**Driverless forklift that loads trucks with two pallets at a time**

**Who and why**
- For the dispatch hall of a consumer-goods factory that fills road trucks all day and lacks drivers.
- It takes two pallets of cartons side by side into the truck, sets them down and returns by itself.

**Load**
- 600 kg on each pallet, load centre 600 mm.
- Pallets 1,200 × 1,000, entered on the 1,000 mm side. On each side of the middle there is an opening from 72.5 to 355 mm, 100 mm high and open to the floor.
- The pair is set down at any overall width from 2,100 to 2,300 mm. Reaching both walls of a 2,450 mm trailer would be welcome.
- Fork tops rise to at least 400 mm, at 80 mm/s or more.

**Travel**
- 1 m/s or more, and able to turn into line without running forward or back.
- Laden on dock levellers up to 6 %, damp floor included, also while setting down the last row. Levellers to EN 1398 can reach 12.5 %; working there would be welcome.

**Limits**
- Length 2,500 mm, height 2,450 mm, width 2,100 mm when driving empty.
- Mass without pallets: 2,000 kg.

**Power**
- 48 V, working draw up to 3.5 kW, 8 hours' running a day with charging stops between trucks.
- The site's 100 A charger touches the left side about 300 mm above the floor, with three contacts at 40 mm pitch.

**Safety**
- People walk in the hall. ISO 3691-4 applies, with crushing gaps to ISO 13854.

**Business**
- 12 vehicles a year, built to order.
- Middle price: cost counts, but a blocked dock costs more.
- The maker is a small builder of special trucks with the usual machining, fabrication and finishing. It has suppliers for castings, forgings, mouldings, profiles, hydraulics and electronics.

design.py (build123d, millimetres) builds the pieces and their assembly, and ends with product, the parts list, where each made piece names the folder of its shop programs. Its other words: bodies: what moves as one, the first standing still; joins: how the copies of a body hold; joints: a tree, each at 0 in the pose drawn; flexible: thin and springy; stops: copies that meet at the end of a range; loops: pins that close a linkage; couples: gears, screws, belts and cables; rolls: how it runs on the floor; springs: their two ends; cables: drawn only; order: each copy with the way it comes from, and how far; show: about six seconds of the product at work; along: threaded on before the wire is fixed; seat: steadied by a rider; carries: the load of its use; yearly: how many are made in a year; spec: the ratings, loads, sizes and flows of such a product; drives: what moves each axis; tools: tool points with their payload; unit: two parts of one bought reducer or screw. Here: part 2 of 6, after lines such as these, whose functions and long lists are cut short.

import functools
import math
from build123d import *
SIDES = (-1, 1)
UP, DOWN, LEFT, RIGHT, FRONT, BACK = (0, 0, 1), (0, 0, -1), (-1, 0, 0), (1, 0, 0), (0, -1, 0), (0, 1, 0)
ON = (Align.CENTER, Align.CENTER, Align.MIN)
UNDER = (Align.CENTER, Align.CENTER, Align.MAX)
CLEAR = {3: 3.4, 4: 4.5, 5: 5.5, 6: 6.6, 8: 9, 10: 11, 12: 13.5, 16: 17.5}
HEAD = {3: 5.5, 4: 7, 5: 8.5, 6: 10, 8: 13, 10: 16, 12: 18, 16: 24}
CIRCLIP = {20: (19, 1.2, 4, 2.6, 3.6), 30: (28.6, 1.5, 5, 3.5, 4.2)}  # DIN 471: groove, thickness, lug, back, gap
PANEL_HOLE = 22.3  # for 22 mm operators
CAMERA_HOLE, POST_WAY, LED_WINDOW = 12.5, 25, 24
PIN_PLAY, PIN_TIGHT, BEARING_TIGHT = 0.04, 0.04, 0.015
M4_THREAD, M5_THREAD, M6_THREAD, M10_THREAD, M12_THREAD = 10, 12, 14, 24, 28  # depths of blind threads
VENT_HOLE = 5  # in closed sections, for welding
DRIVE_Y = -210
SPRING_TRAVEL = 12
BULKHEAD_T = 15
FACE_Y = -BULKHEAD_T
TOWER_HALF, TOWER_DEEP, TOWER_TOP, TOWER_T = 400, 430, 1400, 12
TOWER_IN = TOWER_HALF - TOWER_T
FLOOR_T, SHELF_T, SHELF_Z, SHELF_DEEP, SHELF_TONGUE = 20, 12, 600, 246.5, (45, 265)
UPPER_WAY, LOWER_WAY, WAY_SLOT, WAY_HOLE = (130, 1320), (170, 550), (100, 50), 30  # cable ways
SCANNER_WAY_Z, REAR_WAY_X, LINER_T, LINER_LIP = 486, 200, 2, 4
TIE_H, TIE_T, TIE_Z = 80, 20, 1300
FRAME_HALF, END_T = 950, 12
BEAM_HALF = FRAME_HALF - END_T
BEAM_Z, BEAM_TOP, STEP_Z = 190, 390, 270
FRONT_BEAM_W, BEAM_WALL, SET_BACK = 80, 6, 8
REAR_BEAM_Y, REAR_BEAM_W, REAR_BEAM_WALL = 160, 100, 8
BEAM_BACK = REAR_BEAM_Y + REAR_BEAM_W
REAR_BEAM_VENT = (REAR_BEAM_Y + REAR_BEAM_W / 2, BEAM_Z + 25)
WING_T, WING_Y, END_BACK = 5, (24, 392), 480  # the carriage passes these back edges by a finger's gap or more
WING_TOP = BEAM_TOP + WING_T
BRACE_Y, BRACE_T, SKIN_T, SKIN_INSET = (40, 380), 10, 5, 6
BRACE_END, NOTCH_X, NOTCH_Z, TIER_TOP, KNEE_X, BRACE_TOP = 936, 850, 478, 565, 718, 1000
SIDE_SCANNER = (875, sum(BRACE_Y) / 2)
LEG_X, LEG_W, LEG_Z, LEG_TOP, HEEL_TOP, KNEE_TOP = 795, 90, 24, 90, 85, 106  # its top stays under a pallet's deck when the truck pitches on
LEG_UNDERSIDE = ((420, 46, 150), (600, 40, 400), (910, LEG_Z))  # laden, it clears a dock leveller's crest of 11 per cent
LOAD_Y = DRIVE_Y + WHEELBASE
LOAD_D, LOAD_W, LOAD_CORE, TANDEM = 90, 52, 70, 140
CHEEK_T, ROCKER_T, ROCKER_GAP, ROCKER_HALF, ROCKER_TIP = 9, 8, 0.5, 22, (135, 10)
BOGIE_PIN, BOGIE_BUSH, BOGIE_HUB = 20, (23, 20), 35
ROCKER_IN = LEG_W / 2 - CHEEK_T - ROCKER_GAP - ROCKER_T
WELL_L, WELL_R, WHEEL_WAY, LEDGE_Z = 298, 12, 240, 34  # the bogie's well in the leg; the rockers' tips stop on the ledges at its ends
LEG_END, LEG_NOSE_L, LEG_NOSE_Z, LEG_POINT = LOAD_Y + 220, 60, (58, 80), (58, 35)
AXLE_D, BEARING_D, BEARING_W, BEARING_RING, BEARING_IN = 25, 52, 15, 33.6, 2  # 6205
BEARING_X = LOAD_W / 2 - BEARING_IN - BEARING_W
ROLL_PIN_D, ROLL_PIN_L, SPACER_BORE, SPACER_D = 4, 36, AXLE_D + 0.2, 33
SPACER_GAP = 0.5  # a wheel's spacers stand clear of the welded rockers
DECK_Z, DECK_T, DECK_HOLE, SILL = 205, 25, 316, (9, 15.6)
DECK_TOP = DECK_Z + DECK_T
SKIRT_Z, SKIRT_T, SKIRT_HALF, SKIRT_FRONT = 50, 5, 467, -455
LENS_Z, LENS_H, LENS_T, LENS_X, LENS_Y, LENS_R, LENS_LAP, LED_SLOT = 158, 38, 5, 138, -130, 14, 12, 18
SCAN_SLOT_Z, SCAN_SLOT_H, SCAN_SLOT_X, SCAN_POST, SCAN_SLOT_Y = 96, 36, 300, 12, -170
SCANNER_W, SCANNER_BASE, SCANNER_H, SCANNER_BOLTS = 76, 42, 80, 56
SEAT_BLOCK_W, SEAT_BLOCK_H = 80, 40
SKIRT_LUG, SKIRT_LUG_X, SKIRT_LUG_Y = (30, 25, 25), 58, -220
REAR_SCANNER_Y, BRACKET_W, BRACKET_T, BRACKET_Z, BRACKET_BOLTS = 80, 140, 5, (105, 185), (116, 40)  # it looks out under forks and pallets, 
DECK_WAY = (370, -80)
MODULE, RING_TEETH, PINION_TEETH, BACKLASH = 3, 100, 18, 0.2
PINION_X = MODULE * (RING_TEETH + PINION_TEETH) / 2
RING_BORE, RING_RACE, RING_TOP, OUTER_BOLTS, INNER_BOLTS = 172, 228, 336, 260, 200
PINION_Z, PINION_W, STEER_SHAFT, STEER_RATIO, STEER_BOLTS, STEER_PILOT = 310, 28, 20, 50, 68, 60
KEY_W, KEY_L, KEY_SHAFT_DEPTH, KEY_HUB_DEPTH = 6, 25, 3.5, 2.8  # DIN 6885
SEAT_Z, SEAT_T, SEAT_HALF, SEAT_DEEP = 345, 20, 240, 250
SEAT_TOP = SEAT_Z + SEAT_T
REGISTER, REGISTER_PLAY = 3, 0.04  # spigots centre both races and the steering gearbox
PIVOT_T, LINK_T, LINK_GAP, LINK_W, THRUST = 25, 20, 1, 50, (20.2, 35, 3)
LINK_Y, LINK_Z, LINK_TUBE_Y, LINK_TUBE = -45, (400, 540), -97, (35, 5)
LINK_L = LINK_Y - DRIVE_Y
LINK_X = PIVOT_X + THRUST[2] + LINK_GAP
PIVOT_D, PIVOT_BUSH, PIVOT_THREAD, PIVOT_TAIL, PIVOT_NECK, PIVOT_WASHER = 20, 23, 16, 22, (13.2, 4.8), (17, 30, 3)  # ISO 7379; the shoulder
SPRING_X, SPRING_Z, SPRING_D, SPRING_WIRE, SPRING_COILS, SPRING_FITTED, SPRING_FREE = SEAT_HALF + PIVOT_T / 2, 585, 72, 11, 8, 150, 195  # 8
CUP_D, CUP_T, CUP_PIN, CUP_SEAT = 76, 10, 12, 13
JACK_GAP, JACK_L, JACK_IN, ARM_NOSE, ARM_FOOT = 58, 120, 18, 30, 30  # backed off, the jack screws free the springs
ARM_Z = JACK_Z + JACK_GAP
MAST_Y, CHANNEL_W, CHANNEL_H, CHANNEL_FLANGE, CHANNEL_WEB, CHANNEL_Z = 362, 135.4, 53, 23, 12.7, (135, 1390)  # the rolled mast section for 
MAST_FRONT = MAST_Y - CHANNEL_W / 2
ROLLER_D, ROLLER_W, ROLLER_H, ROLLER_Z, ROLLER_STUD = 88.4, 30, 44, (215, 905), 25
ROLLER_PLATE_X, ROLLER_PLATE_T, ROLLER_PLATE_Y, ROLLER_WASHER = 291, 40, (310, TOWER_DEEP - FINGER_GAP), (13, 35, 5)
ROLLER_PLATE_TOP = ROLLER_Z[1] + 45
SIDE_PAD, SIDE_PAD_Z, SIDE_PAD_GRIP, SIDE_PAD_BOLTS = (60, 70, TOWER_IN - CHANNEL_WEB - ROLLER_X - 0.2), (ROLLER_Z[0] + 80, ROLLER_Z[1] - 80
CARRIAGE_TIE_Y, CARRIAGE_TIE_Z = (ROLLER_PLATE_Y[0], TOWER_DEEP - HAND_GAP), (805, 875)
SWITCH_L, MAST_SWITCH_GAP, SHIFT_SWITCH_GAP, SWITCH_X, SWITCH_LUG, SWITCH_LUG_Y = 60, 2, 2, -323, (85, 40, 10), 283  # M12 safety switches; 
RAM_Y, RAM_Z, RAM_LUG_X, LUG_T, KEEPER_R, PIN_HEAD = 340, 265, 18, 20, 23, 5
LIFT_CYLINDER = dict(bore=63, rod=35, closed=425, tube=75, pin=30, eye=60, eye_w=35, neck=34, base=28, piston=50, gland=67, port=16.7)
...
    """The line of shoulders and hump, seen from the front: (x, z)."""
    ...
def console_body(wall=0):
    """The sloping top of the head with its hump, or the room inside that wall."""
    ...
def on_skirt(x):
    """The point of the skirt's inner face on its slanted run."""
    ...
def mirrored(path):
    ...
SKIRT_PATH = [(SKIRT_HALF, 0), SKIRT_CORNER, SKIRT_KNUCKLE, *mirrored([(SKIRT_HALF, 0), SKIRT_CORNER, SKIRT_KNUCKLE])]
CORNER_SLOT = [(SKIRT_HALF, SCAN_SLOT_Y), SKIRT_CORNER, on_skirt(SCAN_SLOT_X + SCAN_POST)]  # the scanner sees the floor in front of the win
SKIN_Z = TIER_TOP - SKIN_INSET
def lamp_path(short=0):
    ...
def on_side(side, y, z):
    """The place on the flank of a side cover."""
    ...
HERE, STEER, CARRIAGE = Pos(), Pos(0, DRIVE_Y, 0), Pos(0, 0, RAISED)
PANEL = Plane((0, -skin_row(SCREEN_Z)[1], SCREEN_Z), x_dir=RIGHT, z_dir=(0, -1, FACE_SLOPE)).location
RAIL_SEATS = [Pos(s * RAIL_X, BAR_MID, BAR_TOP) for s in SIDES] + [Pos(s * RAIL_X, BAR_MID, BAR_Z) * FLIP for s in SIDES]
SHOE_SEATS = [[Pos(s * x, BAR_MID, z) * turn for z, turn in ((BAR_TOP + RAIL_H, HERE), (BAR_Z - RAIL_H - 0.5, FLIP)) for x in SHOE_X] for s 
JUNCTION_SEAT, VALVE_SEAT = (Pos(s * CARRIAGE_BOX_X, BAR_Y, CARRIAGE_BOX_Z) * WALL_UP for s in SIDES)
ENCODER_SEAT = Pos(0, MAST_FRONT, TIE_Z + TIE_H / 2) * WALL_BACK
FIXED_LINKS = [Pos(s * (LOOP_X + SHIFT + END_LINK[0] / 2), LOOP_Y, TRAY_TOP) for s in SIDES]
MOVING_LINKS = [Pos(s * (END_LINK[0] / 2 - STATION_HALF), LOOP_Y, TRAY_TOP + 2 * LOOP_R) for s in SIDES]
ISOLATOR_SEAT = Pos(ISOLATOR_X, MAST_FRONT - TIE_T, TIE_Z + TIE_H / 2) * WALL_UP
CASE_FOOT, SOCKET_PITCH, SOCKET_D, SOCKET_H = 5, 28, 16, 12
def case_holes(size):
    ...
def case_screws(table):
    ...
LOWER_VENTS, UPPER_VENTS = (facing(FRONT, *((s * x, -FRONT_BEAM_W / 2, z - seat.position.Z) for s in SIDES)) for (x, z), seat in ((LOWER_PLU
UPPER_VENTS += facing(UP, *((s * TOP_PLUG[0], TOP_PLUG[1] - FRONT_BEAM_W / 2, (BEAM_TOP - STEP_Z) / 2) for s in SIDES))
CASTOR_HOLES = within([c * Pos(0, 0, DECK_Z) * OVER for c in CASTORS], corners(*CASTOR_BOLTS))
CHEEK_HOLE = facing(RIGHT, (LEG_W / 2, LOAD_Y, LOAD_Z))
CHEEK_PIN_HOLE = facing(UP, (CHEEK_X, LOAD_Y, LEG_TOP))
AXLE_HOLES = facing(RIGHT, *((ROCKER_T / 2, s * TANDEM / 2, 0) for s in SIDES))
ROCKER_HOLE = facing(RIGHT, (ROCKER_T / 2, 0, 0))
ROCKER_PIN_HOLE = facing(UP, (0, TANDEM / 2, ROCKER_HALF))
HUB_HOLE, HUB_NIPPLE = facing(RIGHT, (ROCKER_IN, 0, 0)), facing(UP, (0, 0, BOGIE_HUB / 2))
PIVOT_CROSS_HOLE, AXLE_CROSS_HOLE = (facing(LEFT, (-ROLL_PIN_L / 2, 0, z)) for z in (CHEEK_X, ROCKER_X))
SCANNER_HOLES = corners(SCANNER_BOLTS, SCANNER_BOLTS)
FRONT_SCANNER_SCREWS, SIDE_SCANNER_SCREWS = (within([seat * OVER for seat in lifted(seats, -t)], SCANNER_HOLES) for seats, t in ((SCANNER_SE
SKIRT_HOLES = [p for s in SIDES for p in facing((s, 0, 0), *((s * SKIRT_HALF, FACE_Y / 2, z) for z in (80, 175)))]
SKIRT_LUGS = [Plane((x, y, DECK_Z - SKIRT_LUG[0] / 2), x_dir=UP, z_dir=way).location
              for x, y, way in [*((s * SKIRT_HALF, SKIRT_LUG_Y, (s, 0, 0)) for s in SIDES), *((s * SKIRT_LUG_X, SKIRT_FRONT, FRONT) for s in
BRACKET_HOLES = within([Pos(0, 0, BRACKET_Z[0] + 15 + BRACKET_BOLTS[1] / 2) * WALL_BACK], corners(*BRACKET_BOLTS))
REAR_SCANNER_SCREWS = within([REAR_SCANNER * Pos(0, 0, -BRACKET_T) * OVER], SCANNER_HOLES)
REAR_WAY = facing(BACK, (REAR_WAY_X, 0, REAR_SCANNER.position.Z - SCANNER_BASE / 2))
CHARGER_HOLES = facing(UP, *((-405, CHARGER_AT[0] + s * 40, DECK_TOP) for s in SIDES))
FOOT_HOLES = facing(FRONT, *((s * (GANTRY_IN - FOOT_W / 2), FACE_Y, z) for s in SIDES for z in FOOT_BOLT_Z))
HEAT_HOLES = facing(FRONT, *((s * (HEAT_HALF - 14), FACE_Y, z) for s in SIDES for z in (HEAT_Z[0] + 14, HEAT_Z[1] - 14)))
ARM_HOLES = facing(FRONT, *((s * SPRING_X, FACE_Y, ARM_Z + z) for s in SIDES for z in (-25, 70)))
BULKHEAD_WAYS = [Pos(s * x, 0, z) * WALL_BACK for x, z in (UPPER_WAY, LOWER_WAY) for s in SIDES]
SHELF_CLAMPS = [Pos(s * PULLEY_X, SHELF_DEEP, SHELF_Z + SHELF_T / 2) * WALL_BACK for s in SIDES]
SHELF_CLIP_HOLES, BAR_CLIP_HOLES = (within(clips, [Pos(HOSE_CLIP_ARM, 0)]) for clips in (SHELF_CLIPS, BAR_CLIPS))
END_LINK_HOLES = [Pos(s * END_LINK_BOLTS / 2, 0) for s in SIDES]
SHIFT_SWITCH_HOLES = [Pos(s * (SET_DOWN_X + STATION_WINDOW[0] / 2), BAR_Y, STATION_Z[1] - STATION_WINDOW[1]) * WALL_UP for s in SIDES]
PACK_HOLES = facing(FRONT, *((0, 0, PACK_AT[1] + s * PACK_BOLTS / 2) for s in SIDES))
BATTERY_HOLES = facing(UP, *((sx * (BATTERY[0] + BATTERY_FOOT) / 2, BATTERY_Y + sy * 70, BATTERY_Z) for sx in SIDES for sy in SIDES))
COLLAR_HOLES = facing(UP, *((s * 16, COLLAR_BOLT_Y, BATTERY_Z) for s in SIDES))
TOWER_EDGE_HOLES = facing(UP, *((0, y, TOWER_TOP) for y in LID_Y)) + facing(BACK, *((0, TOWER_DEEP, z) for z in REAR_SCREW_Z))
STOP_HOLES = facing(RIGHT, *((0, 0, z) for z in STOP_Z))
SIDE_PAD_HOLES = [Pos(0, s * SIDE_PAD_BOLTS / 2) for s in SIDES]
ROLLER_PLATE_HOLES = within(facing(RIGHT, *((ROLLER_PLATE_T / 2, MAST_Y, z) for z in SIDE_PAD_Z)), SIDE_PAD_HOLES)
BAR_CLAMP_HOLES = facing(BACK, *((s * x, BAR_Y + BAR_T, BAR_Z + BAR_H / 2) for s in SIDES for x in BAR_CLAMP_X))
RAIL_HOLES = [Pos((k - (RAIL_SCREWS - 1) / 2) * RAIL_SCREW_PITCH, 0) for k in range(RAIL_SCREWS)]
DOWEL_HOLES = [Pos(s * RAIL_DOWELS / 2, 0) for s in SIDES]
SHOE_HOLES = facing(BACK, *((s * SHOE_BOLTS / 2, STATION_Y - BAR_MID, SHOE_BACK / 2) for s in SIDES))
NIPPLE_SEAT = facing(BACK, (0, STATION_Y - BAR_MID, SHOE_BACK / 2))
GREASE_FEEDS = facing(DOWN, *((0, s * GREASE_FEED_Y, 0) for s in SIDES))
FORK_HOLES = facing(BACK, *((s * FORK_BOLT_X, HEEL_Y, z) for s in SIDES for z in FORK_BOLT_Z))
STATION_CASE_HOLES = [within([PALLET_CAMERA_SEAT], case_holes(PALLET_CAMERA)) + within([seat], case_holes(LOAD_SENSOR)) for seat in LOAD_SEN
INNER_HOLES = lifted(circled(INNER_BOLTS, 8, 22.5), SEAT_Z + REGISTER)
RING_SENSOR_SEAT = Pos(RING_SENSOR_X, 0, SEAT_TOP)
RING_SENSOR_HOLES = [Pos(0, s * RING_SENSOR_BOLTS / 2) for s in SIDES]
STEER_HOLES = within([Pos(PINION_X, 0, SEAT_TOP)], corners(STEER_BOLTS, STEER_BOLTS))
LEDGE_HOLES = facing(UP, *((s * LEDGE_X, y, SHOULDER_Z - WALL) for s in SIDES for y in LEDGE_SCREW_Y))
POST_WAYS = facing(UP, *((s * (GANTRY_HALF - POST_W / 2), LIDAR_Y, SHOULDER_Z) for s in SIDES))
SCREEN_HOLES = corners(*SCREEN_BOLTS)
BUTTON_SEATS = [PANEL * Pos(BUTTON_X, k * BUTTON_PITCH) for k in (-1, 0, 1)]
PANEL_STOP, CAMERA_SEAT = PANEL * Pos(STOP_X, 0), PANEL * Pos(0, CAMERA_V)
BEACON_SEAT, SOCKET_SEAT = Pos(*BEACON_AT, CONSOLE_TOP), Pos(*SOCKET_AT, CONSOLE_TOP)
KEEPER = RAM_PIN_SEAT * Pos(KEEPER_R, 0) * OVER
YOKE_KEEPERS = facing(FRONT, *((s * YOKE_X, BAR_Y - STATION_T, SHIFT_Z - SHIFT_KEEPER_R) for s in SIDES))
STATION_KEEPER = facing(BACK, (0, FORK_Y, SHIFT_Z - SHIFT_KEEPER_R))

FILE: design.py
FILLER = (245, 285, 545)
STROKE_PLUG = (80, 0, SHIFT_CYLINDER["tube"] / 2 + SOCKET_H)
SCANNER_PLUG = (SCANNER_W / 2 + SOCKET_H, 0, SCANNER_BASE / 2)
WIRE_OUTLET, ENCODER_PLUG = (0, ENCODER[1] / 2 + SOCKET_H, ENCODER[2] - 15), (0, -ENCODER[1] / 2 - SOCKET_H, 20)
WIRE_SEAT = Pos(0, MAST_FRONT + WIRE_OUTLET[2], CHAIN_LUG_Z + CHAIN_LUG_T)


# The chassis: one weldment of S355, MAG welded


def make_bulkhead():
    with BuildPart() as plate:
        with BuildSketch(Plane.XZ):
            flank = [(round(skin_row(z)[0]) - 2, z) for z in (DECK_TOP, CROWN_Z, FLARE_Z, BROW_Z)]
            right = [(SKIRT_HALF, SKIRT_Z), (SKIRT_HALF, DECK_TOP), *flank, (TOWER_HALF, SHOULDER_Z - 20), (TOWER_HALF, TOWER_TOP)]
            add(outline(*right, *mirrored(right)))
            with Locations(*((p.position.X, p.position.Z) for p in BULKHEAD_WAYS)):
                SlotOverall(*WAY_SLOT, mode=Mode.SUBTRACT)  # cable ways
        extrude(amount=BULKHEAD_T)
        bore(FOOT_HOLES, 10, BULKHEAD_T)
        bore(HEAT_HOLES, 8, BULKHEAD_T)
        bore(case_screws(ON_BULKHEAD), 5, BULKHEAD_T)
        bore(ARM_HOLES, 12, BULKHEAD_T)
        bore(lifted(PACK_HOLES, BULKHEAD_T), CLEAR[10], BULKHEAD_T)
        blind(SKIRT_HOLES, 6, M6_THREAD)
        bore(BRACKET_HOLES, 6, BULKHEAD_T)
        bore(REAR_WAY, WAY_HOLE, BULKHEAD_T)  # for the rear scanner's cable
    return plate.part


def deck_outline():
    edge = beside(SKIRT_PATH, SKIRT_T)
    return outline((edge[0][0], FACE_Y), *edge[1:-1], (edge[-1][0], FACE_Y))


def make_deck():
    with BuildPart() as deck:
        with BuildSketch(Plane.XY.offset(DECK_Z)):
            add(deck_outline())
        extrude(amount=DECK_T)
        top = deck.faces().sort_by(Axis.Z)[-1]
        chamfer([e for e in top.edges() if e.center().Y < FACE_Y - 1], *SILL, reference=top)
        bore(facing(UP, (0, DRIVE_Y, DECK_TOP)), DECK_HOLE, DECK_T)
        bore(facing(UP, *((s * DECK_WAY[0], DECK_WAY[1], DECK_TOP) for s in SIDES)), WAY_HOLE, DECK_T)
        bore(CASTOR_HOLES, 10, DECK_T)
        bore(CHARGER_HOLES, 6, DECK_T)
        countersunk(FRONT_SCANNER_SCREWS, 5, DECK_T)
    return deck.part


def beam(wide, high, wall, vents=()):
    with BuildPart() as tube:
        with BuildSketch(Plane.YZ):
            add(box_section(wide, high, wall, 2 * wall))
        extrude(amount=BEAM_HALF, both=True)
        if vents:
            bore(vents, 6, wall)
    return tube.part


def make_lower_beam():
    return beam(FRONT_BEAM_W, STEP_Z - BEAM_Z, BEAM_WALL, LOWER_VENTS)


def make_upper_beam():
    return beam(FRONT_BEAM_W, BEAM_TOP - STEP_Z, BEAM_WALL, UPPER_VENTS)


def make_rear_beam():
    return beam(REAR_BEAM_W, BEAM_TOP - BEAM_Z, REAR_BEAM_WALL)


def make_end_plate():
    with BuildPart() as plate:
        with BuildSketch(Plane.YZ):
            add(outline((-6, 184, 8), (210, 150, 100), (END_BACK, 135, 10), (END_BACK, WING_TOP + 3, 10), (-6, WING_TOP + 3, 8)))
            with Locations(REAR_BEAM_VENT):
                Circle(VENT_HOLE / 2, mode=Mode.SUBTRACT)
        extrude(amount=END_T / 2, both=True)
    return plate.part


def leg_outline():
    nose = LEG_END - LEG_NOSE_L
    return outline((30, BEAM_Z), (30, 178), (160, 130), (280, 98, 200), *LEG_UNDERSIDE, (nose, LEG_Z, 20), (LEG_END, LEG_NOSE_Z[0], 8), (LEG_END, LEG_NOSE_Z[1], 8), (nose, LEG_TOP), (LEG_UNDERSIDE[-1][0], LEG_TOP),
                   (HEEL_Y - 10, HEEL_TOP, 100), (STATION_Y - 10, KNEE_TOP, 60), (420, KNEE_TOP, 30), (340, BEAM_TOP - 20), (BEAM_BACK, BEAM_TOP - 20), (BEAM_BACK, BEAM_Z))


def make_leg():
    """One piece from knee to nose: the bogie's well is milled out of it, so that its cheeks have no seam."""
    with BuildPart() as leg:  # a plain cantilever under the carriage
        with BuildSketch(Plane.YZ):
            add(leg_outline())
        extrude(amount=LEG_W / 2, both=True)
        for length, floor in ((WELL_L, LEDGE_Z), (WHEEL_WAY, 0)):
            with BuildSketch(Plane.XY.offset(floor)):
                with Locations((0, LOAD_Y)):
                    RectangleRounded(LEG_W - 2 * CHEEK_T, length, WELL_R)
            extrude(amount=LEG_TOP, mode=Mode.SUBTRACT)
        with BuildSketch():
            for s in SIDES:
                add(outline((s * LEG_W / 2, LEG_END - LEG_POINT[1]), (s * LEG_W / 2, LEG_END), (s * LEG_POINT[0] / 2, LEG_END)))
        extrude(amount=LEG_TOP, mode=Mode.SUBTRACT)
        bore(CHEEK_HOLE, BOGIE_PIN, LEG_W)
        bore(CHEEK_PIN_HOLE, ROLL_PIN_D, LEG_TOP - LEG_Z)
    return leg.part


def make_tower_side():
    with BuildPart() as plate:
        with BuildSketch(Plane.YZ):
            add(outline((0, BEAM_TOP), (BEAM_BACK, BEAM_TOP), (BEAM_BACK, BEAM_Z + 10), (300, CHANNEL_Z[0] + 5), (TOWER_DEEP, CHANNEL_Z[0] + 5, 10), (TOWER_DEEP, TOWER_TOP), (0, TOWER_TOP)))
            with Locations((SIDE_SCANNER[1], SCANNER_WAY_Z)):
                Circle(WAY_HOLE / 2, mode=Mode.SUBTRACT)  # for the side scanner's cable
        extrude(amount=TOWER_T / 2, both=True)
        blind(TOWER_EDGE_HOLES, 6, M6_THREAD)
    return plate.part


def make_tower_floor():
    tongue = RAM_Y - CHAIN_R + 24
    with BuildPart() as plate:
        with BuildSketch(Plane.XY.offset(BEAM_TOP)):
            right = [(TOWER_IN, 0), (TOWER_IN, BEAM_BACK - 25), (110, BEAM_BACK - 25, 15), (80, tongue, 15)]
            add(outline(*right, *mirrored(right)))
            with Locations((0, RAM_Y)):
                Circle(LIFT_CYLINDER["tube"] / 2 + 4, mode=Mode.SUBTRACT)
                SlotOverall(2 * HOSE_WAY[1], HOSE_WAY[0], rotation=90, mode=Mode.SUBTRACT)
            with Locations(*((s * CHAIN_X, RAM_Y - CHAIN_R) for s in SIDES)):
                Circle(CLEAR[16] / 2, mode=Mode.SUBTRACT)
        extrude(amount=FLOOR_T)
    return plate.part


def make_shelf():
    with BuildPart() as plate:
        with BuildSketch(Plane.XY.offset(SHELF_Z)):
            right = [(TOWER_IN, 0), (TOWER_IN, SHELF_DEEP), (SHELF_TONGUE[0], SHELF_DEEP, 6), (*SHELF_TONGUE, 6)]
            add(outline(*right, *mirrored(right)))
        extrude(amount=SHELF_T)
        bore(BATTERY_HOLES, 10, SHELF_T)
        bore(COLLAR_HOLES, 8, SHELF_T)
        blind(SHELF_CLAMPS + SHELF_CLIP_HOLES, 6, M6_THREAD)
    return plate.part


def make_mast_channel():
    """The web's back lies on x = 0, the flanges point to -x."""
    track = CHANNEL_W / 2 - CHANNEL_FLANGE
    with BuildPart() as channel:
        with BuildSketch(Plane.XY.offset(CHANNEL_Z[0])):
            half = [(0, CHANNEL_W / 2), (-CHANNEL_H, CHANNEL_W / 2, 4), (-CHANNEL_H, track, 4), (-CHANNEL_WEB, track, 3)]
            add(outline(*half, *((p[0], -p[1], *p[2:]) for p in half[::-1])))
        extrude(amount=CHANNEL_Z[1] - CHANNEL_Z[0])
        bore(STOP_HOLES, STOP_D, CHANNEL_WEB)
    return channel.part


def make_mast_tie():
    with BuildPart() as tie:
        block((-TOWER_IN, TOWER_IN), (MAST_FRONT - TIE_T, MAST_FRONT), (TIE_Z, TIE_Z + TIE_H))
        bore(within([ENCODER_SEAT], case_holes(ENCODER)) + within([ISOLATOR_SEAT], case_holes(ISOLATOR)), 5, TIE_T)
    return tie.part


def make_ram_lug():
    """Wraps the rear beam, and is welded to its bottom flange and the tower floor as well as to its web: they take the ram's moment in their own planes."""
    with BuildPart() as lug:
        with BuildSketch(Plane.YZ):
            toe, neck = REAR_BEAM_Y + 2 * REAR_BEAM_WALL, RAM_Y - LIFT_CYLINDER["tube"] / 2 - 6.5
            add(outline((toe, BEAM_Z), (toe, BEAM_Z - 25, 5), (310, BEAM_Z - 35, 30), (RAM_Y + 32, RAM_Z - 35, 30), (RAM_Y + 32, RAM_Z + 32, 25), (neck, RAM_Z + 32, 10),
                        (neck, BEAM_TOP), (BEAM_BACK, BEAM_TOP), (BEAM_BACK, BEAM_Z)))
            with Locations((RAM_Y, RAM_Z)):
                Circle(LIFT_CYLINDER["pin"] / 2 + 0.15, mode=Mode.SUBTRACT)
        extrude(amount=LUG_T / 2, both=True)
        bore([Pos(RAM_LUG_X + LUG_T / 2, 0) * KEEPER], 6, LUG_T)
    return lug.part


def make_switch_lug():
    reach = TOWER_IN + SWITCH_X
    with BuildPart() as lug:
        block((-reach, SWITCH_LUG[0] - reach), (-SWITCH_LUG[1] / 2, SWITCH_LUG[1] / 2), (-SWITCH_LUG[2], 0))
        bore([HERE], SENSOR_D, SWITCH_LUG[2])
    return lug.part


def make_wing_deck():
    with BuildPart() as plate:
        Box(BEAM_HALF - TOWER_HALF, WING_Y[1] - WING_Y[0], WING_T, align=(Align.CENTER, Align.MAX, Align.MIN))
    return plate.part


def make_brace_plate():
    with BuildPart() as plate:
        with BuildSketch(Plane.XZ):
            add(outline((TOWER_HALF, WING_TOP), (NOTCH_X, WING_TOP), (NOTCH_X, NOTCH_Z, 8), (BRACE_END, NOTCH_Z, 4), (BRACE_END, TIER_TOP, 8), (KNEE_X, TIER_TOP, 40), (TOWER_HALF, BRACE_TOP)))
        extrude(amount=BRACE_T / 2, both=True)
    return plate.part


BRACE_SKIN_PATH = beside([(TOWER_HALF + 9, BRACE_TOP - 12), (KNEE_X, TIER_TOP, 40), (BRACE_END, TIER_TOP, 2 * SKIN_T + 1 + SKIN_INSET), (BRACE_END, NOTCH_Z + 4)], -SKIN_INSET)


def make_brace_skin():
    with BuildPart() as cover:
        with BuildSketch(Plane.XZ):
            add(band(BRACE_SKIN_PATH, -SKIN_T, 0))
        extrude(amount=(BRACE_Y[1] - BRACE_Y[0] - BRACE_T) / 2, both=True)
        countersunk(within([Pos(SIDE_SCANNER[0], 0, SKIN_Z)], SCANNER_HOLES), 5, SKIN_T)
    return cover.part


def make_link_bracket():
    with BuildPart() as lug:
        with BuildSketch(Plane.YZ):
            add(outline((FACE_Y, LINK_Z[0] - 45), (FACE_Y, LINK_Z[1] + 45), (LINK_Y - 27, LINK_Z[1] + 22, 12), (LINK_Y - 27, LINK_Z[0] - 22, 12)))
            with Locations(*((LINK_Y, z) for z in LINK_Z)):
                Circle(PIVOT_D / 2, mode=Mode.SUBTRACT)
        extrude(amount=PIVOT_T / 2, both=True)
    return lug.part


def side_post_length(z):
    return (z - WALL * math.sin(math.radians(COVER_TAPER)) - DECK_TOP) / math.cos(math.radians(COVER_TAPER))


def make_side_post():
    """Leans in with the side cover, which lies on its face x = 0."""
    with BuildPart() as post:
        block((-POST_BAR, 0), (-POST_BAR / 2, POST_BAR / 2), (0, CROWN_Z - DECK_TOP))
        split(bisect_by=Plane.XY.rotated((0, COVER_TAPER, 0)))
        bore(facing(RIGHT, *((0, 0, side_post_length(z)) for z in SIDE_SCREW_Z)), 6, POST_BAR)
    return post.part


def make_front_post():
    with BuildPart() as post:
        Box(POST_BAR, POST_BAR, FRONT_SCREW_Z[1] + 25 - DECK_TOP, align=ON)
        bore(facing(RIGHT, *((POST_BAR / 2, 0, z - DECK_TOP) for z in FRONT_SCREW_Z)), 6, POST_BAR)
    return post.part


def make_console_ledge():
    with BuildPart() as ledge:
        block((-LEDGE_BAR / 2, LEDGE_BAR / 2), (LEDGE_SCREW_Y[1] - LEDGE_BAR, FACE_Y), (SHOULDER_Z - WALL - LEDGE_BAR, SHOULDER_Z - WALL))
        bore(facing(UP, *((0, y, SHOULDER_Z - WALL) for y in LEDGE_SCREW_Y)), 6, LEDGE_BAR)
    return ledge.part


def make_skirt_lug():
    with BuildPart() as lug:
        Box(*SKIRT_LUG, align=UNDER)
        bore([HERE], 6, SKIRT_LUG[2])
    return lug.part


# Load wheels: each pair rides in a bogie, two rockers welded to a hub that swings on greased bushes.
# Pivot and axles are slip fits, each locked by one roll pin that is punched out to change a wheel


def make_rocker():
    with BuildPart() as rocker:
        with BuildSketch(Plane.YZ):
            back = [(TANDEM / 2 + 14, -ROCKER_HALF, 20), (TANDEM / 2 + 34, ROCKER_TIP[1], 6), ROCKER_TIP, (ROCKER_TIP[0], ROCKER_HALF, 4)]
            add(outline(*back, *mirrored(back)))
        extrude(amount=ROCKER_T / 2, both=True)
        bore(AXLE_HOLES, AXLE_D, ROCKER_T)
        bore(ROCKER_HOLE, BOGIE_BUSH[0], ROCKER_T)
        bore(ROCKER_PIN_HOLE, ROLL_PIN_D, 2 * ROCKER_HALF)
    return rocker.part


def make_bogie_hub():
    with BuildPart() as hub:
        Box(2 * ROCKER_IN, BOGIE_HUB, BOGIE_HUB)
        bore(HUB_HOLE, BOGIE_BUSH[0], 2 * ROCKER_IN)
        bore(HUB_NIPPLE, 6, BOGIE_HUB / 2)
    return hub.part


def pinned_axle(d, half, cross_hole):
    r, edge = d / 2, 0.5
    with BuildPart() as axle:
        add(turned((0, -half), (r - edge, -half), (r, edge - half), (r, half - edge), (r - edge, half), (0, half)))
        bore(cross_hole, ROLL_PIN_D, ROLL_PIN_L)
    return axle.part


def make_bogie_pin():
    return pinned_axle(BOGIE_PIN - PIN_PLAY, LEG_W / 2, PIVOT_CROSS_HOLE)


def make_load_axle():
    return pinned_axle(AXLE_D - PIN_PLAY / 2, ROCKER_IN + ROCKER_T, AXLE_CROSS_HOLE)


def make_wheel_spacer():
    return ring(SPACER_BORE, SPACER_D, ROCKER_IN - BEARING_X - BEARING_W - SPACER_GAP)


def make_bearing_spacer():
    return ring(SPACER_BORE, SPACER_D, 2 * BEARING_X)


# Steering and suspension


def seat_outline():
    right = [(110, -SEAT_DEEP / 2, 30), (SEAT_HALF, -70), (SEAT_HALF, 70), (110, SEAT_DEEP / 2, 30)]
    return outline(*right, *mirrored(right))


def make_drive_seat():
    with BuildPart() as seat:
        with BuildSketch(Plane.XY.offset(SEAT_Z)):
            add(seat_outline())
        extrude(amount=SEAT_T)
        bore([Pos(0, 0, SEAT_TOP)], RING_BORE, SEAT_T)
        bore(facing(DOWN, (0, 0, SEAT_Z)), RING_RACE + REGISTER_PLAY, REGISTER)  # this and the bores for gearbox and sensor are cut in one set-up, after welding
        bore([Pos(PINION_X, 0, SEAT_TOP), RING_SENSOR_SEAT], STEER_PILOT + REGISTER_PLAY, SEAT_T)
        bore(lifted(INNER_HOLES, SEAT_T - REGISTER), CLEAR[10], SEAT_T)
        bore(STEER_HOLES, 6, SEAT_T)
        bore(within([RING_SENSOR_SEAT], RING_SENSOR_HOLES), 5, SEAT_T)
    return seat.part


def make_seat_cheek():
    """Its foot lands on the deck when the wheel hangs."""
    foot, top = DECK_TOP + SPRING_TRAVEL, SPRING_Z - CUP_T
    with BuildPart() as cheek:
        with BuildSketch(Plane.YZ):
            right = [(25, foot, 5), (80, SEAT_Z - 15, 20), (80, SEAT_TOP + 10, 20), (42, top, 5)]
            add(outline(*right, *mirrored(right)))
            with Locations(*((0, z) for z in LINK_Z)):
                Circle(PIVOT_D / 2, mode=Mode.SUBTRACT)
        extrude(amount=PIVOT_T / 2, both=True)
        blind([Pos(0, 0, top)], CUP_PIN, CUP_SEAT, reamed=True)
    return cheek.part


def make_link_arm():
    with BuildPart() as arm:
        with BuildSketch(Plane.YZ):
            SlotCenterPoint((-LINK_L / 2, 0), (0, 0), LINK_W)
            with Locations((0, 0), (-LINK_L, 0)):
                Circle(PIVOT_BUSH / 2, mode=Mode.SUBTRACT)
            with Locations((LINK_TUBE_Y - LINK_Y, 0)):
                Circle(VENT_HOLE / 2, mode=Mode.SUBTRACT)
        extrude(amount=LINK_T / 2, both=True)
    return arm.part


def make_link_tube():
    with BuildPart() as tube:
        with BuildSketch(Plane.YZ):
            Circle(LINK_TUBE[0] / 2)
            Circle(LINK_TUBE[0] / 2 - LINK_TUBE[1], mode=Mode.SUBTRACT)
        extrude(amount=LINK_X, both=True)
    return tube.part


def make_spring_arm():
    foot = FACE_Y - ARM_FOOT
    with BuildPart() as arm:
        with BuildSketch(Plane.YZ):
            add(outline((FACE_Y, ARM_Z - 42), (FACE_Y, ARM_Z + 85), (foot, ARM_Z + 85, 4), (foot, ARM_Z + 50, 8), (DRIVE_Y + 25, ARM_Z + ARM_NOSE, 20), (DRIVE_Y - 22, ARM_Z + ARM_NOSE, 6),
                        (DRIVE_Y - 22, ARM_Z, 6), (foot, ARM_Z, 8), (foot, ARM_Z - 42, 4)))
        extrude(amount=PIVOT_T / 2, both=True)
        bore(lifted([Pos(-SPRING_X, 0) * p for p in ARM_HOLES[2:]], ARM_FOOT), CLEAR[12], ARM_FOOT)
        bore([Pos(0, DRIVE_Y, ARM_Z + ARM_NOSE)], CLEAR[12], ARM_NOSE)
    return arm.part


def spring_seat():
    """The half section of what seats and guides a spring; cup and cap meet as the bump stop."""
    guide, top = SPRING_D / 2 - SPRING_WIRE - 2, (SPRING_FITTED - SPRING_TRAVEL) / 2
    return [(CUP_D / 2 - 1, -CUP_T), (CUP_D / 2, 1 - CUP_T), (CUP_D / 2, -1), (CUP_D / 2 - 1, 0), (guide, 0), (guide, top - 6), (guide - 3, top), (0, top)]


def make_spring_cup():
    pin, tail = (CUP_PIN + PIN_TIGHT) / 2, 1 - CUP_T - CUP_SEAT
    return turned((0, tail), (pin - 1, tail), (pin, tail + 1), (pin, -CUP_T), *spring_seat())


def make_spring_cap():
    with BuildPart() as cap:
        add(turned((0, -CUP_T), *spring_seat()))
        blind(facing(DOWN, (0, 0, -CUP_T)), 12, M12_THREAD)
    return cap.part


def make_spring():
    with BuildPart() as spring:
        Cylinder(SPRING_D / 2, SPRING_FITTED, align=ON)
        Cylinder(SPRING_D / 2 - SPRING_WIRE, SPRING_FITTED, align=ON, mode=Mode.SUBTRACT)
    return spring.part


def make_pinion():
    with BuildPart() as pinion:
        with BuildSketch():
            add(gear(PINION_TEETH))
            Circle(STEER_SHAFT / 2, mode=Mode.SUBTRACT)
            Rectangle(STEER_SHAFT / 2 + KEY_HUB_DEPTH, KEY_W, align=(Align.MIN, Align.CENTER), mode=Mode.SUBTRACT)
        extrude(amount=PINION_W)
    return pinion.part


# Lift


def grooved_end(d, at):
    """The half section of a pin's end, from a circlip groove that starts at that height."""
    r, (groove, thick, *_) = (d - PIN_PLAY) / 2, CIRCLIP[d]
    return [(r, at), (groove / 2, at), (groove / 2, at + thick + 0.1), (r, at + thick + 0.1), (r, at + 5), (r - 1, at + 6), (0, at + 6)]


SHIFT_GRIP = STATION_T + BOSS_L + SHIFT_CYLINDER["eye_w"] + 1
SHEAVE_END = PULLEY_X + PULLEY_W / 2 + 0.2


def make_ram_pin():
    r, end = (LIFT_CYLINDER["pin"] - PIN_PLAY) / 2, 2 * (RAM_LUG_X + LUG_T) + 3
    with BuildPart() as pin:
        add(turned((0, -PIN_HEAD), (KEEPER_R + 6, -PIN_HEAD), (KEEPER_R + 7, 1 - PIN_HEAD), (KEEPER_R + 7, 0), (r, 0), (r, end - 2), (r - 2, end), (0, end)))
        bore([Pos(KEEPER_R, 0)], CLEAR[6], PIN_HEAD)
    return pin.part


def make_shift_pin():
    d, head = SHIFT_CYLINDER["pin"], SHIFT_KEEPER_R + 7
    with BuildPart() as pin:
        add(turned((0, -PIN_HEAD), (head - 1, -PIN_HEAD), (head, 1 - PIN_HEAD), (head, 0), ((d - PIN_PLAY) / 2, 0), *grooved_end(d, SHIFT_GRIP)))
        bore([Pos(SHIFT_KEEPER_R, 0)], CLEAR[6], PIN_HEAD)
    return pin.part


def make_sheave_shaft():
    end = grooved_end(LIFT_CYLINDER["pin"], SHEAVE_END)
    return turned(*((r, -z) for r, z in end[::-1]), *end)


def make_sheave():
    tread, hub, half, seat = CHAIN_R - CHAIN_D / 2, LIFT_CYLINDER["eye_w"] / 2 + 0.2 - CHAIN_X, SHEAVE_W / 2, SHEAVE_BUSH[0] / 2
    return turned((seat, hub), (24, hub), (25, hub + 1), (25, -half), (CHAIN_R + 3, -half), (CHAIN_R + 4, 1 - half), (CHAIN_R + 4, 6 - half), (tread, 6 - half),
                  (tread, half - 6), (CHAIN_R + 4, half - 6), (CHAIN_R + 4, half - 1), (CHAIN_R + 3, half), (seat + 0.5, half), (seat, half - 0.5))


def make_ram_collar():
    with BuildPart() as collar:
        with BuildSketch(Plane.XY.offset(BATTERY_Z)):
            add(outline((-32, RAM_Y), (-32, COLLAR_BOLT_Y - 15, 6), (32, COLLAR_BOLT_Y - 15, 6), (32, RAM_Y)))
            with Locations((0, RAM_Y)):
                Circle(COLLAR_D / 2)
                Circle(LIFT_CYLINDER["tube"] / 2 + 0.2, mode=Mode.SUBTRACT)
        extrude(amount=COLLAR_T)
        bore(lifted(COLLAR_HOLES, COLLAR_T), CLEAR[8], COLLAR_T)
    return collar.part


def make_roller_plate():
    (front, back), low, high = ROLLER_PLATE_Y, BAR_Z + 2, ROLLER_PLATE_TOP
    with BuildPart() as plate:
        with BuildSketch(Plane.YZ):
            add(outline((front, low, 25), (BAR_Y, low), (BAR_Y, BAR_TOP - 12), (back, BAR_TOP - 12, 20), (back, high, 15), (front, high, 3)))
            with Locations(*((MAST_Y, z) for z in ROLLER_Z)):
                Circle(ROLLER_STUD / 2, mode=Mode.SUBTRACT)
        extrude(amount=ROLLER_PLATE_T / 2, both=True)
        bore(ROLLER_PLATE_HOLES, 12, ROLLER_PLATE_T)  # right through, as the plate serves on both sides
    return plate.part


def make_side_pad():
    """Slides on the mast section's web; the recesses over its screws hold grease."""
    with BuildPart() as pad:
        Box(*SIDE_PAD, align=ON)
        chamfer(pad.edges().group_by(Axis.Z)[-1], 2)
        bore(lifted(SIDE_PAD_HOLES, SIDE_PAD[2]), CLEAR[12], SIDE_PAD[2])
        bore(lifted(SIDE_PAD_HOLES, SIDE_PAD[2]), HEAD[12] + 2, SIDE_PAD[2] - SIDE_PAD_GRIP)
    return pad.part


def make_carriage_tie():
    """With it, both roller plates share the side thrust of one loaded station."""
    with BuildPart() as tie:
        block((-ROLLER_PLATE_X, ROLLER_PLATE_X), CARRIAGE_TIE_Y, CARRIAGE_TIE_Z)
    return tie.part

def make_carriage_bar():
    with BuildPart() as bar:
        block((-BAR_HALF, BAR_HALF), (BAR_Y, BAR_Y + BAR_T), (BAR_Z - BAR_STOCK, BAR_TOP + BAR_STOCK))
        with BuildSketch(Plane.XZ.offset(-BAR_Y)):
            with Locations(*((s * BAR_HALF, z) for s in SIDES for z in (BAR_Z - BAR_CUTTER / 2, BAR_TOP + BAR_CUTTER / 2))):
                SlotCenterToCenter(2 * (BAR_HALF - BAR_LAND), BAR_CUTTER)
        extrude(amount=-BAR_T, mode=Mode.SUBTRACT)
        bore(BAR_CLAMP_HOLES, CLEAR[8], BAR_T)  # to hold it on the router
        blind(within(RAIL_SEATS, RAIL_HOLES), 10, M10_THREAD)
        blind(within(RAIL_SEATS, DOWEL_HOLES), DOWEL_D, DOWEL_L / 2, reamed=True)
        blind(within([VALVE_SEAT], case_holes(VALVE)) + within([JUNCTION_SEAT], case_holes(JUNCTION)), 5, M5_THREAD)
        blind(BAR_CLIP_HOLES, 6, M6_THREAD)
        bore(SHIFT_SWITCH_HOLES, SENSOR_D, BAR_T)
    return bar.part


def make_chain_tray():
    with BuildPart() as tray:
        block((-TRAY[0] / 2, TRAY[0] / 2), (BAR_Y + BAR_T, BAR_Y + BAR_T + TRAY[1]), (TRAY_TOP - TRAY[2], TRAY_TOP))
        bore(within(FIXED_LINKS, END_LINK_HOLES), 4, TRAY[2])
    return tray.part


def make_clamp_pad():
    with BuildPart() as pad:
        Box(*CLAMP_PAD, align=UNDER)
        bore([HERE], 6, CLAMP_PAD[2])
    return pad.part


def make_chain_lug():
    with BuildPart() as lug:
        with BuildSketch(Plane.XY.offset(CHAIN_LUG_Z)):
            right = [(105, BAR_Y), (100, RAM_Y + 30, 12)]
            add(outline(*right, *mirrored(right)))
            with Locations((0, RAM_Y)):
                Circle(COLLAR_D / 2 + CHAIN_LUG_GAP, mode=Mode.SUBTRACT)
            with Locations(*((s * CHAIN_X, RAM_Y + CHAIN_R) for s in SIDES)):
                Circle(CLEAR[16] / 2, mode=Mode.SUBTRACT)
        extrude(amount=CHAIN_LUG_T)
        blind([WIRE_SEAT], WIRE_STUD, M4_THREAD)
    return lug.part


def make_yoke():
    with BuildPart() as yoke:
        with BuildSketch(Plane.XZ.offset(-BAR_Y)):
            right = [(YOKE_X + 20, BAR_TOP - 70, 8), (YOKE_X + 32, SHIFT_Z + 32, 28)]
            add(outline(*right, *mirrored(right)))
            with Locations(*((s * YOKE_X, SHIFT_Z) for s in SIDES)):
                Circle(SHIFT_CYLINDER["pin"] / 2, mode=Mode.SUBTRACT)
        extrude(amount=STATION_T)
        blind(YOKE_KEEPERS, 6, M6_THREAD)
    return yoke.part


def make_pin_boss():
    return ring(SHIFT_CYLINDER["pin"], BOSS_D, BOSS_L, 1)


# Side shift and forks


def make_rail():
    with BuildPart() as rail:  # bright-drawn flat bar, greased
        Box(RAIL_L, BAR_T, RAIL_H, align=ON)
        countersunk(lifted(RAIL_HOLES, RAIL_H), 10, RAIL_H, RAIL_SUNK)
        bore(lifted(DOWEL_HOLES, RAIL_H), DOWEL_D, RAIL_H)
    return rail.part


def make_shoe():
    """The groove's floor, z = 0, rides on the rail."""
    with BuildPart() as shoe:
        block((-SHOE_L / 2, SHOE_L / 2), (-BAR_T / 2 - SHOE_LIP, BAR_T / 2 + SHOE_LIP), (-SHOE_GROOVE, SHOE_BACK))
        Box(SHOE_L, BAR_T + SHOE_PLAY, SHOE_GROOVE, align=UNDER, mode=Mode.SUBTRACT)
        blind(SHOE_HOLES, 12, M12_THREAD)
        bore(NIPPLE_SEAT, 6, NIPPLE_THREAD)
        bore(NIPPLE_SEAT, GREASE_WAY, GREASE_DEEP)
        bore(GREASE_FEEDS, GREASE_FEED, SHOE_BACK / 2)
    return shoe.part


def make_station_plate():
    """As for the right station; it is turned over for the left. Its outer edge and the blade's seat are milled flush after welding."""
    (low, high), post, post_top = STATION_Z, END_LINK[0] - STATION_HALF, TRAY_TOP + 2 * LOOP_R
    with BuildPart() as plate:
        with BuildSketch(Plane.XZ.offset(-FORK_Y)):
            peak = [(70, high, 20), (25, SHIFT_Z + 35, 20)]
            add(outline((STATION_HALF, low), (STATION_HALF, high), *peak, *mirrored(peak), (post + 20, high, 15), (post, post_top), (-STATION_HALF, post_top), (-STATION_HALF, low, 10)))
            with Locations((0, high - STATION_WINDOW[1])):
                RectangleRounded(*STATION_WINDOW, mode=Mode.SUBTRACT)
            with Locations((0, SHIFT_Z)):
                Circle(SHIFT_CYLINDER["pin"] / 2, mode=Mode.SUBTRACT)
        extrude(amount=STATION_T)
        bore(lifted(within(SHOE_SEATS[1], SHOE_HOLES), STATION_T), CLEAR[12], STATION_T)
        bore(lifted(within(SHOE_SEATS[1], NIPPLE_SEAT), STATION_T), NIPPLE_HOLE, STATION_T)
        bore(lifted(within([Pos(-FORK_X, 0)], FORK_HOLES), -FORK_T), 12, STATION_T)
        bore(STATION_KEEPER, 6, STATION_T)
        bore(STATION_CASE_HOLES[1], 5, STATION_T)
        blind(blade_holes(1, STATION_HALF, BLADE_BOLT_Y[:1]), 12, M12_THREAD)
        blind(within(MOVING_LINKS[1:], END_LINK_HOLES), 4, M4_THREAD)
    return plate.part


def blade_holes(side, x=BLADE_T, rows=BLADE_BOLT_Y):
    return facing((side, 0, 0), *((side * x, y, z) for y in rows for z in BLADE_BOLT_Z))


def make_blade_seat():
    with BuildPart() as seat:
        block((SEAT_STOCK - FORK_T, 0), (FORK_Y, HEEL_Y), STATION_Z)
        bore(blade_holes(1, 0, BLADE_BOLT_Y[1:]), 12, FORK_T)
    return seat.part


TIP_Y = HEEL_Y + FORK_L
POCKET_Y = TIP_Y - SENSOR_DEEP - SENSOR_POCKET[0] / 2 + SENSOR_POCKET[1] / 2
FORK_GROOVE, BLADE_GROOVE = ([(POCKET_Y, z), (y, z, HEEL_R + GROOVE_IN), (y, STATION_Z[1] + GROOVE_W)]
                             for y, z in ((HEEL_Y - GROOVE_IN, FORK_TOP - GROOVE_IN), (sum(BLADE_BOLT_Y) / 2, FORK_TOP - BLADE_TIP / 2)))
FORK_SENSOR = facing(BACK, (FORK_POINT[0] / 2 - SENSOR_IN, TIP_Y, FORK_GROOVE[0][1]))[0]
BLADE_SENSORS = facing(BACK, *((s * BLADE_SENSOR_X, TIP_Y, BLADE_GROOVE[0][1]) for s in SIDES))
BLADE_CLAMP = (TIP_Y - 450, FORK_TOP - BLADE_H + 17)


def sensor_way(face_x, path, sensor):
    """The tip sensor's bore, and in the face at +x a pocket behind it and a groove for its lead."""
    with BuildPart() as way:
        with BuildSketch(Plane.YZ.offset(face_x)):
            add(band(path, -GROOVE_W / 2, GROOVE_W / 2))
        extrude(amount=-GROOVE_W)
        with BuildSketch(Plane.YZ.offset(face_x)):
            with Locations(path[0]):
                SlotOverall(*SENSOR_POCKET)
        extrude(amount=sensor.position.X - face_x - SENSOR_POCKET[1] / 2)
        rod(sensor.position, FRONT, SENSOR_D, SENSOR_DEEP + 2)
    return way.part


def make_fork():
    with BuildPart() as fork:
        with BuildSketch(Plane.YZ):
            add(outline((FORK_Y, STATION_Z[1], 5), (FORK_Y, FORK_Z, 45), (TIP_Y - 600, FORK_Z), (TIP_Y, FORK_TOP - FORK_TIP, 3), (TIP_Y, FORK_TOP, 3), (HEEL_Y, FORK_TOP, HEEL_R), (HEEL_Y, STATION_Z[1], 5)))
        extrude(amount=FORK_W / 2, both=True)
        with BuildSketch():
            right = [(FORK_W / 2, FORK_Y), (FORK_W / 2, TIP_Y - FORK_POINT[1]), (FORK_POINT[0] / 2, TIP_Y, 6)]
            add(outline(*right, *mirrored(right)))
        extrude(amount=STATION_Z[1], mode=Mode.INTERSECT)
        add(sensor_way(FORK_W / 2, FORK_GROOVE, FORK_SENSOR), mode=Mode.SUBTRACT)
        countersunk(FORK_HOLES, 12, FORK_T)
    return fork.part


def blade_outline():
    low = FORK_TOP - BLADE_H
    return outline((STATION_Y, STATION_Z[1], 5), (STATION_Y, low, 50), (TIP_Y - 400, low), (TIP_Y, FORK_TOP - BLADE_TIP, 5), (TIP_Y, FORK_TOP, 5), (HEEL_Y, FORK_TOP, HEEL_R), (HEEL_Y, STATION_Z[1], 5))


def make_right_blade():
    """Its inner face lies on x = 0. The top edge and the heel are milled clean of the cut."""
    with BuildPart() as blade:
        with BuildSketch(Plane.YZ):
            add(blade_outline())
        extrude(amount=BLADE_T)
        with BuildSketch():
            add(outline((BLADE_T, TIP_Y - BLADE_POINT[1]), (BLADE_T, TIP_Y), (BLADE_POINT[0], TIP_Y)))
        extrude(amount=FORK_TOP, mode=Mode.SUBTRACT)
        add(sensor_way(BLADE_T, BLADE_GROOVE, BLADE_SENSORS[1]), mode=Mode.SUBTRACT)
        bore(blade_holes(1), CLEAR[12], BLADE_T)
        bore(facing(RIGHT, (BLADE_T, *BLADE_CLAMP)), CLEAR[8], BLADE_T)  # to hold it on the router
    return blade.part


def make_left_blade():
    with BuildPart() as blade:
        add(make_right_blade())
        mirror(about=Plane.YZ, mode=Mode.REPLACE)
    return blade.part


# Skirt and covers


def make_skirt():
    with BuildPart() as skirt:
        with BuildSketch(Plane.XY.offset(SKIRT_Z)):
            add(band(SKIRT_PATH, 0, SKIRT_T))
        extrude(amount=DECK_Z - 1 - SKIRT_Z)
        with BuildSketch(Plane.XY.offset(LENS_Z)):
            add(band(lamp_path(LENS_LAP), -1, SKIRT_T + 1))
            add(band(mirrored(lamp_path(LENS_LAP)), -1, SKIRT_T + 1))
        extrude(amount=LED_SLOT / 2, both=True, mode=Mode.SUBTRACT)
        with BuildSketch(Plane.XY.offset(SCAN_SLOT_Z)):
            add(band([on_skirt(SCAN_SLOT_X), *SKIRT_PATH[2:4], on_skirt(-SCAN_SLOT_X)], -1, SKIRT_T + 1))
            add(band(CORNER_SLOT, -1, SKIRT_T + 1))
            add(band(mirrored(CORNER_SLOT), -1, SKIRT_T + 1))
        extrude(amount=SCAN_SLOT_H / 2, both=True, mode=Mode.SUBTRACT)
        bore(lifted(SKIRT_HOLES + SKIRT_LUGS, SKIRT_T), CLEAR[6], SKIRT_T)
    return skirt.part


def make_light_tape():
    with BuildPart() as tape:
        with BuildSketch():
            add(band(lamp_path(LENS_LAP - TAPE_W), SKIRT_T, LENS_BACK))
        extrude(amount=LED_SLOT / 2 + TAPE_W, both=True)
        with BuildSketch():
            add(band(lamp_path(LENS_LAP), 0, LENS_BACK + 1))
        extrude(amount=LED_SLOT / 2, both=True, mode=Mode.SUBTRACT)
    return tape.part


def make_light_lens():
    with BuildPart() as lens:
        with BuildSketch():
            add(band(lamp_path(), LENS_BACK, LENS_BACK + LENS_T))
        extrude(amount=LENS_H / 2, both=True)
        fillet([e for e in lens.edges().filter_by(GeomType.LINE) if abs(e.length - LENS_T) < 0.01], LENS_R)
    return lens.part


def make_scanner_seat():
    with BuildPart() as seat:
        Box(SEAT_BLOCK_W, SEAT_BLOCK_W, SEAT_BLOCK_H, align=ON)
        bore(lifted(SCANNER_HOLES, SEAT_BLOCK_H), CLEAR[5], SEAT_BLOCK_H)
    return seat.part


BRACKET_PATH = [(0, BRACKET_Z[0]), (0, BRACKET_Z[1], 2 * BRACKET_T), (REAR_SCANNER_Y + SEAT_BLOCK_W / 2, BRACKET_Z[1])]


def make_scanner_bracket():
    with BuildPart() as bracket:
        with BuildSketch(Plane.YZ):
            add(band(BRACKET_PATH, -BRACKET_T, 0))
        extrude(amount=BRACKET_W / 2, both=True)
        bore(lifted(BRACKET_HOLES, BRACKET_T), CLEAR[6], BRACKET_T)
        countersunk(REAR_SCANNER_SCREWS, 5, BRACKET_T)
    return bracket.part


def seam_line(by):
    """The seam between front cover and side cover, seen from the front: (x, z)."""
    return [(WHITE_HALF + by, COVER_Z), (WHITE_HALF + by, FLARE_Z), (FLARE_HALF + by, BROW_Z - SEAM / 2)]


def make_front_cover():
    with BuildPart() as cover:
        add(skin())
        add(skin(WALL), mode=Mode.SUBTRACT)
        with BuildSketch(Plane.XZ.offset(100)):
            add(outline(*seam_line(-SEAM / 2), *mirrored(seam_line(-SEAM / 2))))
        extrude(amount=COVER_FRONT, mode=Mode.INTERSECT)
    return cover.part


def make_right_cover():
    edge = seam_line(SEAM / 2)
    with BuildPart() as cover:
        add(skin())
        add(skin(WALL), mode=Mode.SUBTRACT)
        block((edge[0][0], 500), (-500, COVER_BACK), (COVER_Z, SHOULDER_Z), Mode.INTERSECT)
        with BuildSketch(Plane.XZ):
            add(outline(*edge[1:], (edge[2][0], SHOULDER_Z + 10), (300, SHOULDER_Z + 10), (300, FLARE_Z)))
        extrude(amount=COVER_FRONT, mode=Mode.SUBTRACT)
        with BuildSketch(Plane(on_side(1, *VENT_AT))):
            SlotOverall(*VENT, rotation=90)
        extrude(amount=2 * WALL, both=True, mode=Mode.SUBTRACT)
        bore(lifted([on_side(1, SIDE_POST_Y, z) for z in SIDE_SCREW_Z], 1), LIMITER_HOLE, WALL + 2)
    return cover.part


def make_left_cover():
    with BuildPart() as cover:
        add(make_right_cover())
        mirror(about=Plane.YZ, mode=Mode.REPLACE)
        with BuildSketch(Plane(on_side(-1, *CHARGER_AT))):
            RectangleRounded(*WINDOW, rotation=90)
        extrude(amount=2 * WALL, both=True, mode=Mode.SUBTRACT)
    return cover.part


def clip_path():
    """One leg is screwed to a post, the other is bonded inside the front cover."""
    bow, middle = COVER_BOW - WALL - 0.3, FRONT_POST_X + 26
    slope = middle / math.sqrt(bow**2 - middle**2)
    y = lambda x: COVER_BOW - COVER_FRONT - middle / slope + slope * (x - middle)
    return [(FRONT_POST_X, FRONT_POST_Y + 14), (FRONT_POST_X, y(FRONT_POST_X), 2 * CLIP_T), (FRONT_POST_X + 46, y(FRONT_POST_X + 46))]


def make_cover_clip():
    with BuildPart() as clip:
        with BuildSketch():
            add(band(clip_path(), 0, CLIP_T))
        extrude(amount=CLIP_W / 2, both=True)
        bore(facing(RIGHT, (FRONT_POST_X + CLIP_T, FRONT_POST_Y, 0)), CLEAR[6], CLIP_T)
    return clip.part


def make_console():
    with BuildPart() as console:
        add(console_body())
        add(console_body(WALL), mode=Mode.SUBTRACT)
        block((SEAM / 2 - FLARE_HALF, FLARE_HALF - SEAM / 2), (-500, CONSOLE_BACK), (BROW_Z, 1500), Mode.INTERSECT)
        bore([*BUTTON_SEATS, PANEL_STOP, BEACON_SEAT, SOCKET_SEAT, PANEL], PANEL_HOLE, WALL + 1)
        bore([CAMERA_SEAT], CAMERA_HOLE, WALL + 1)
        bore(within([PANEL], SCREEN_HOLES), CLEAR[4], WALL + 1)
        bore(lifted(LEDGE_HOLES, WALL), LIMITER_HOLE, WALL + 1)
        bore(POST_WAYS, POST_WAY, WALL + 1)  # cable ways under the posts
    return console.part


def make_console_seal():
    wide, thick = SEAL_LIP
    with BuildPart() as seal:
        with BuildSketch(Plane.XZ.offset(-FACE_Y)):
            add(band(console_top(FLARE_HALF), -WALL, thick))
        extrude(amount=SEAL_T)
        with BuildSketch(Plane.XZ.offset(-CONSOLE_BACK)):
            add(band(console_top(GANTRY_HALF - 2), 0, thick))
        extrude(amount=wide)
    return seal.part
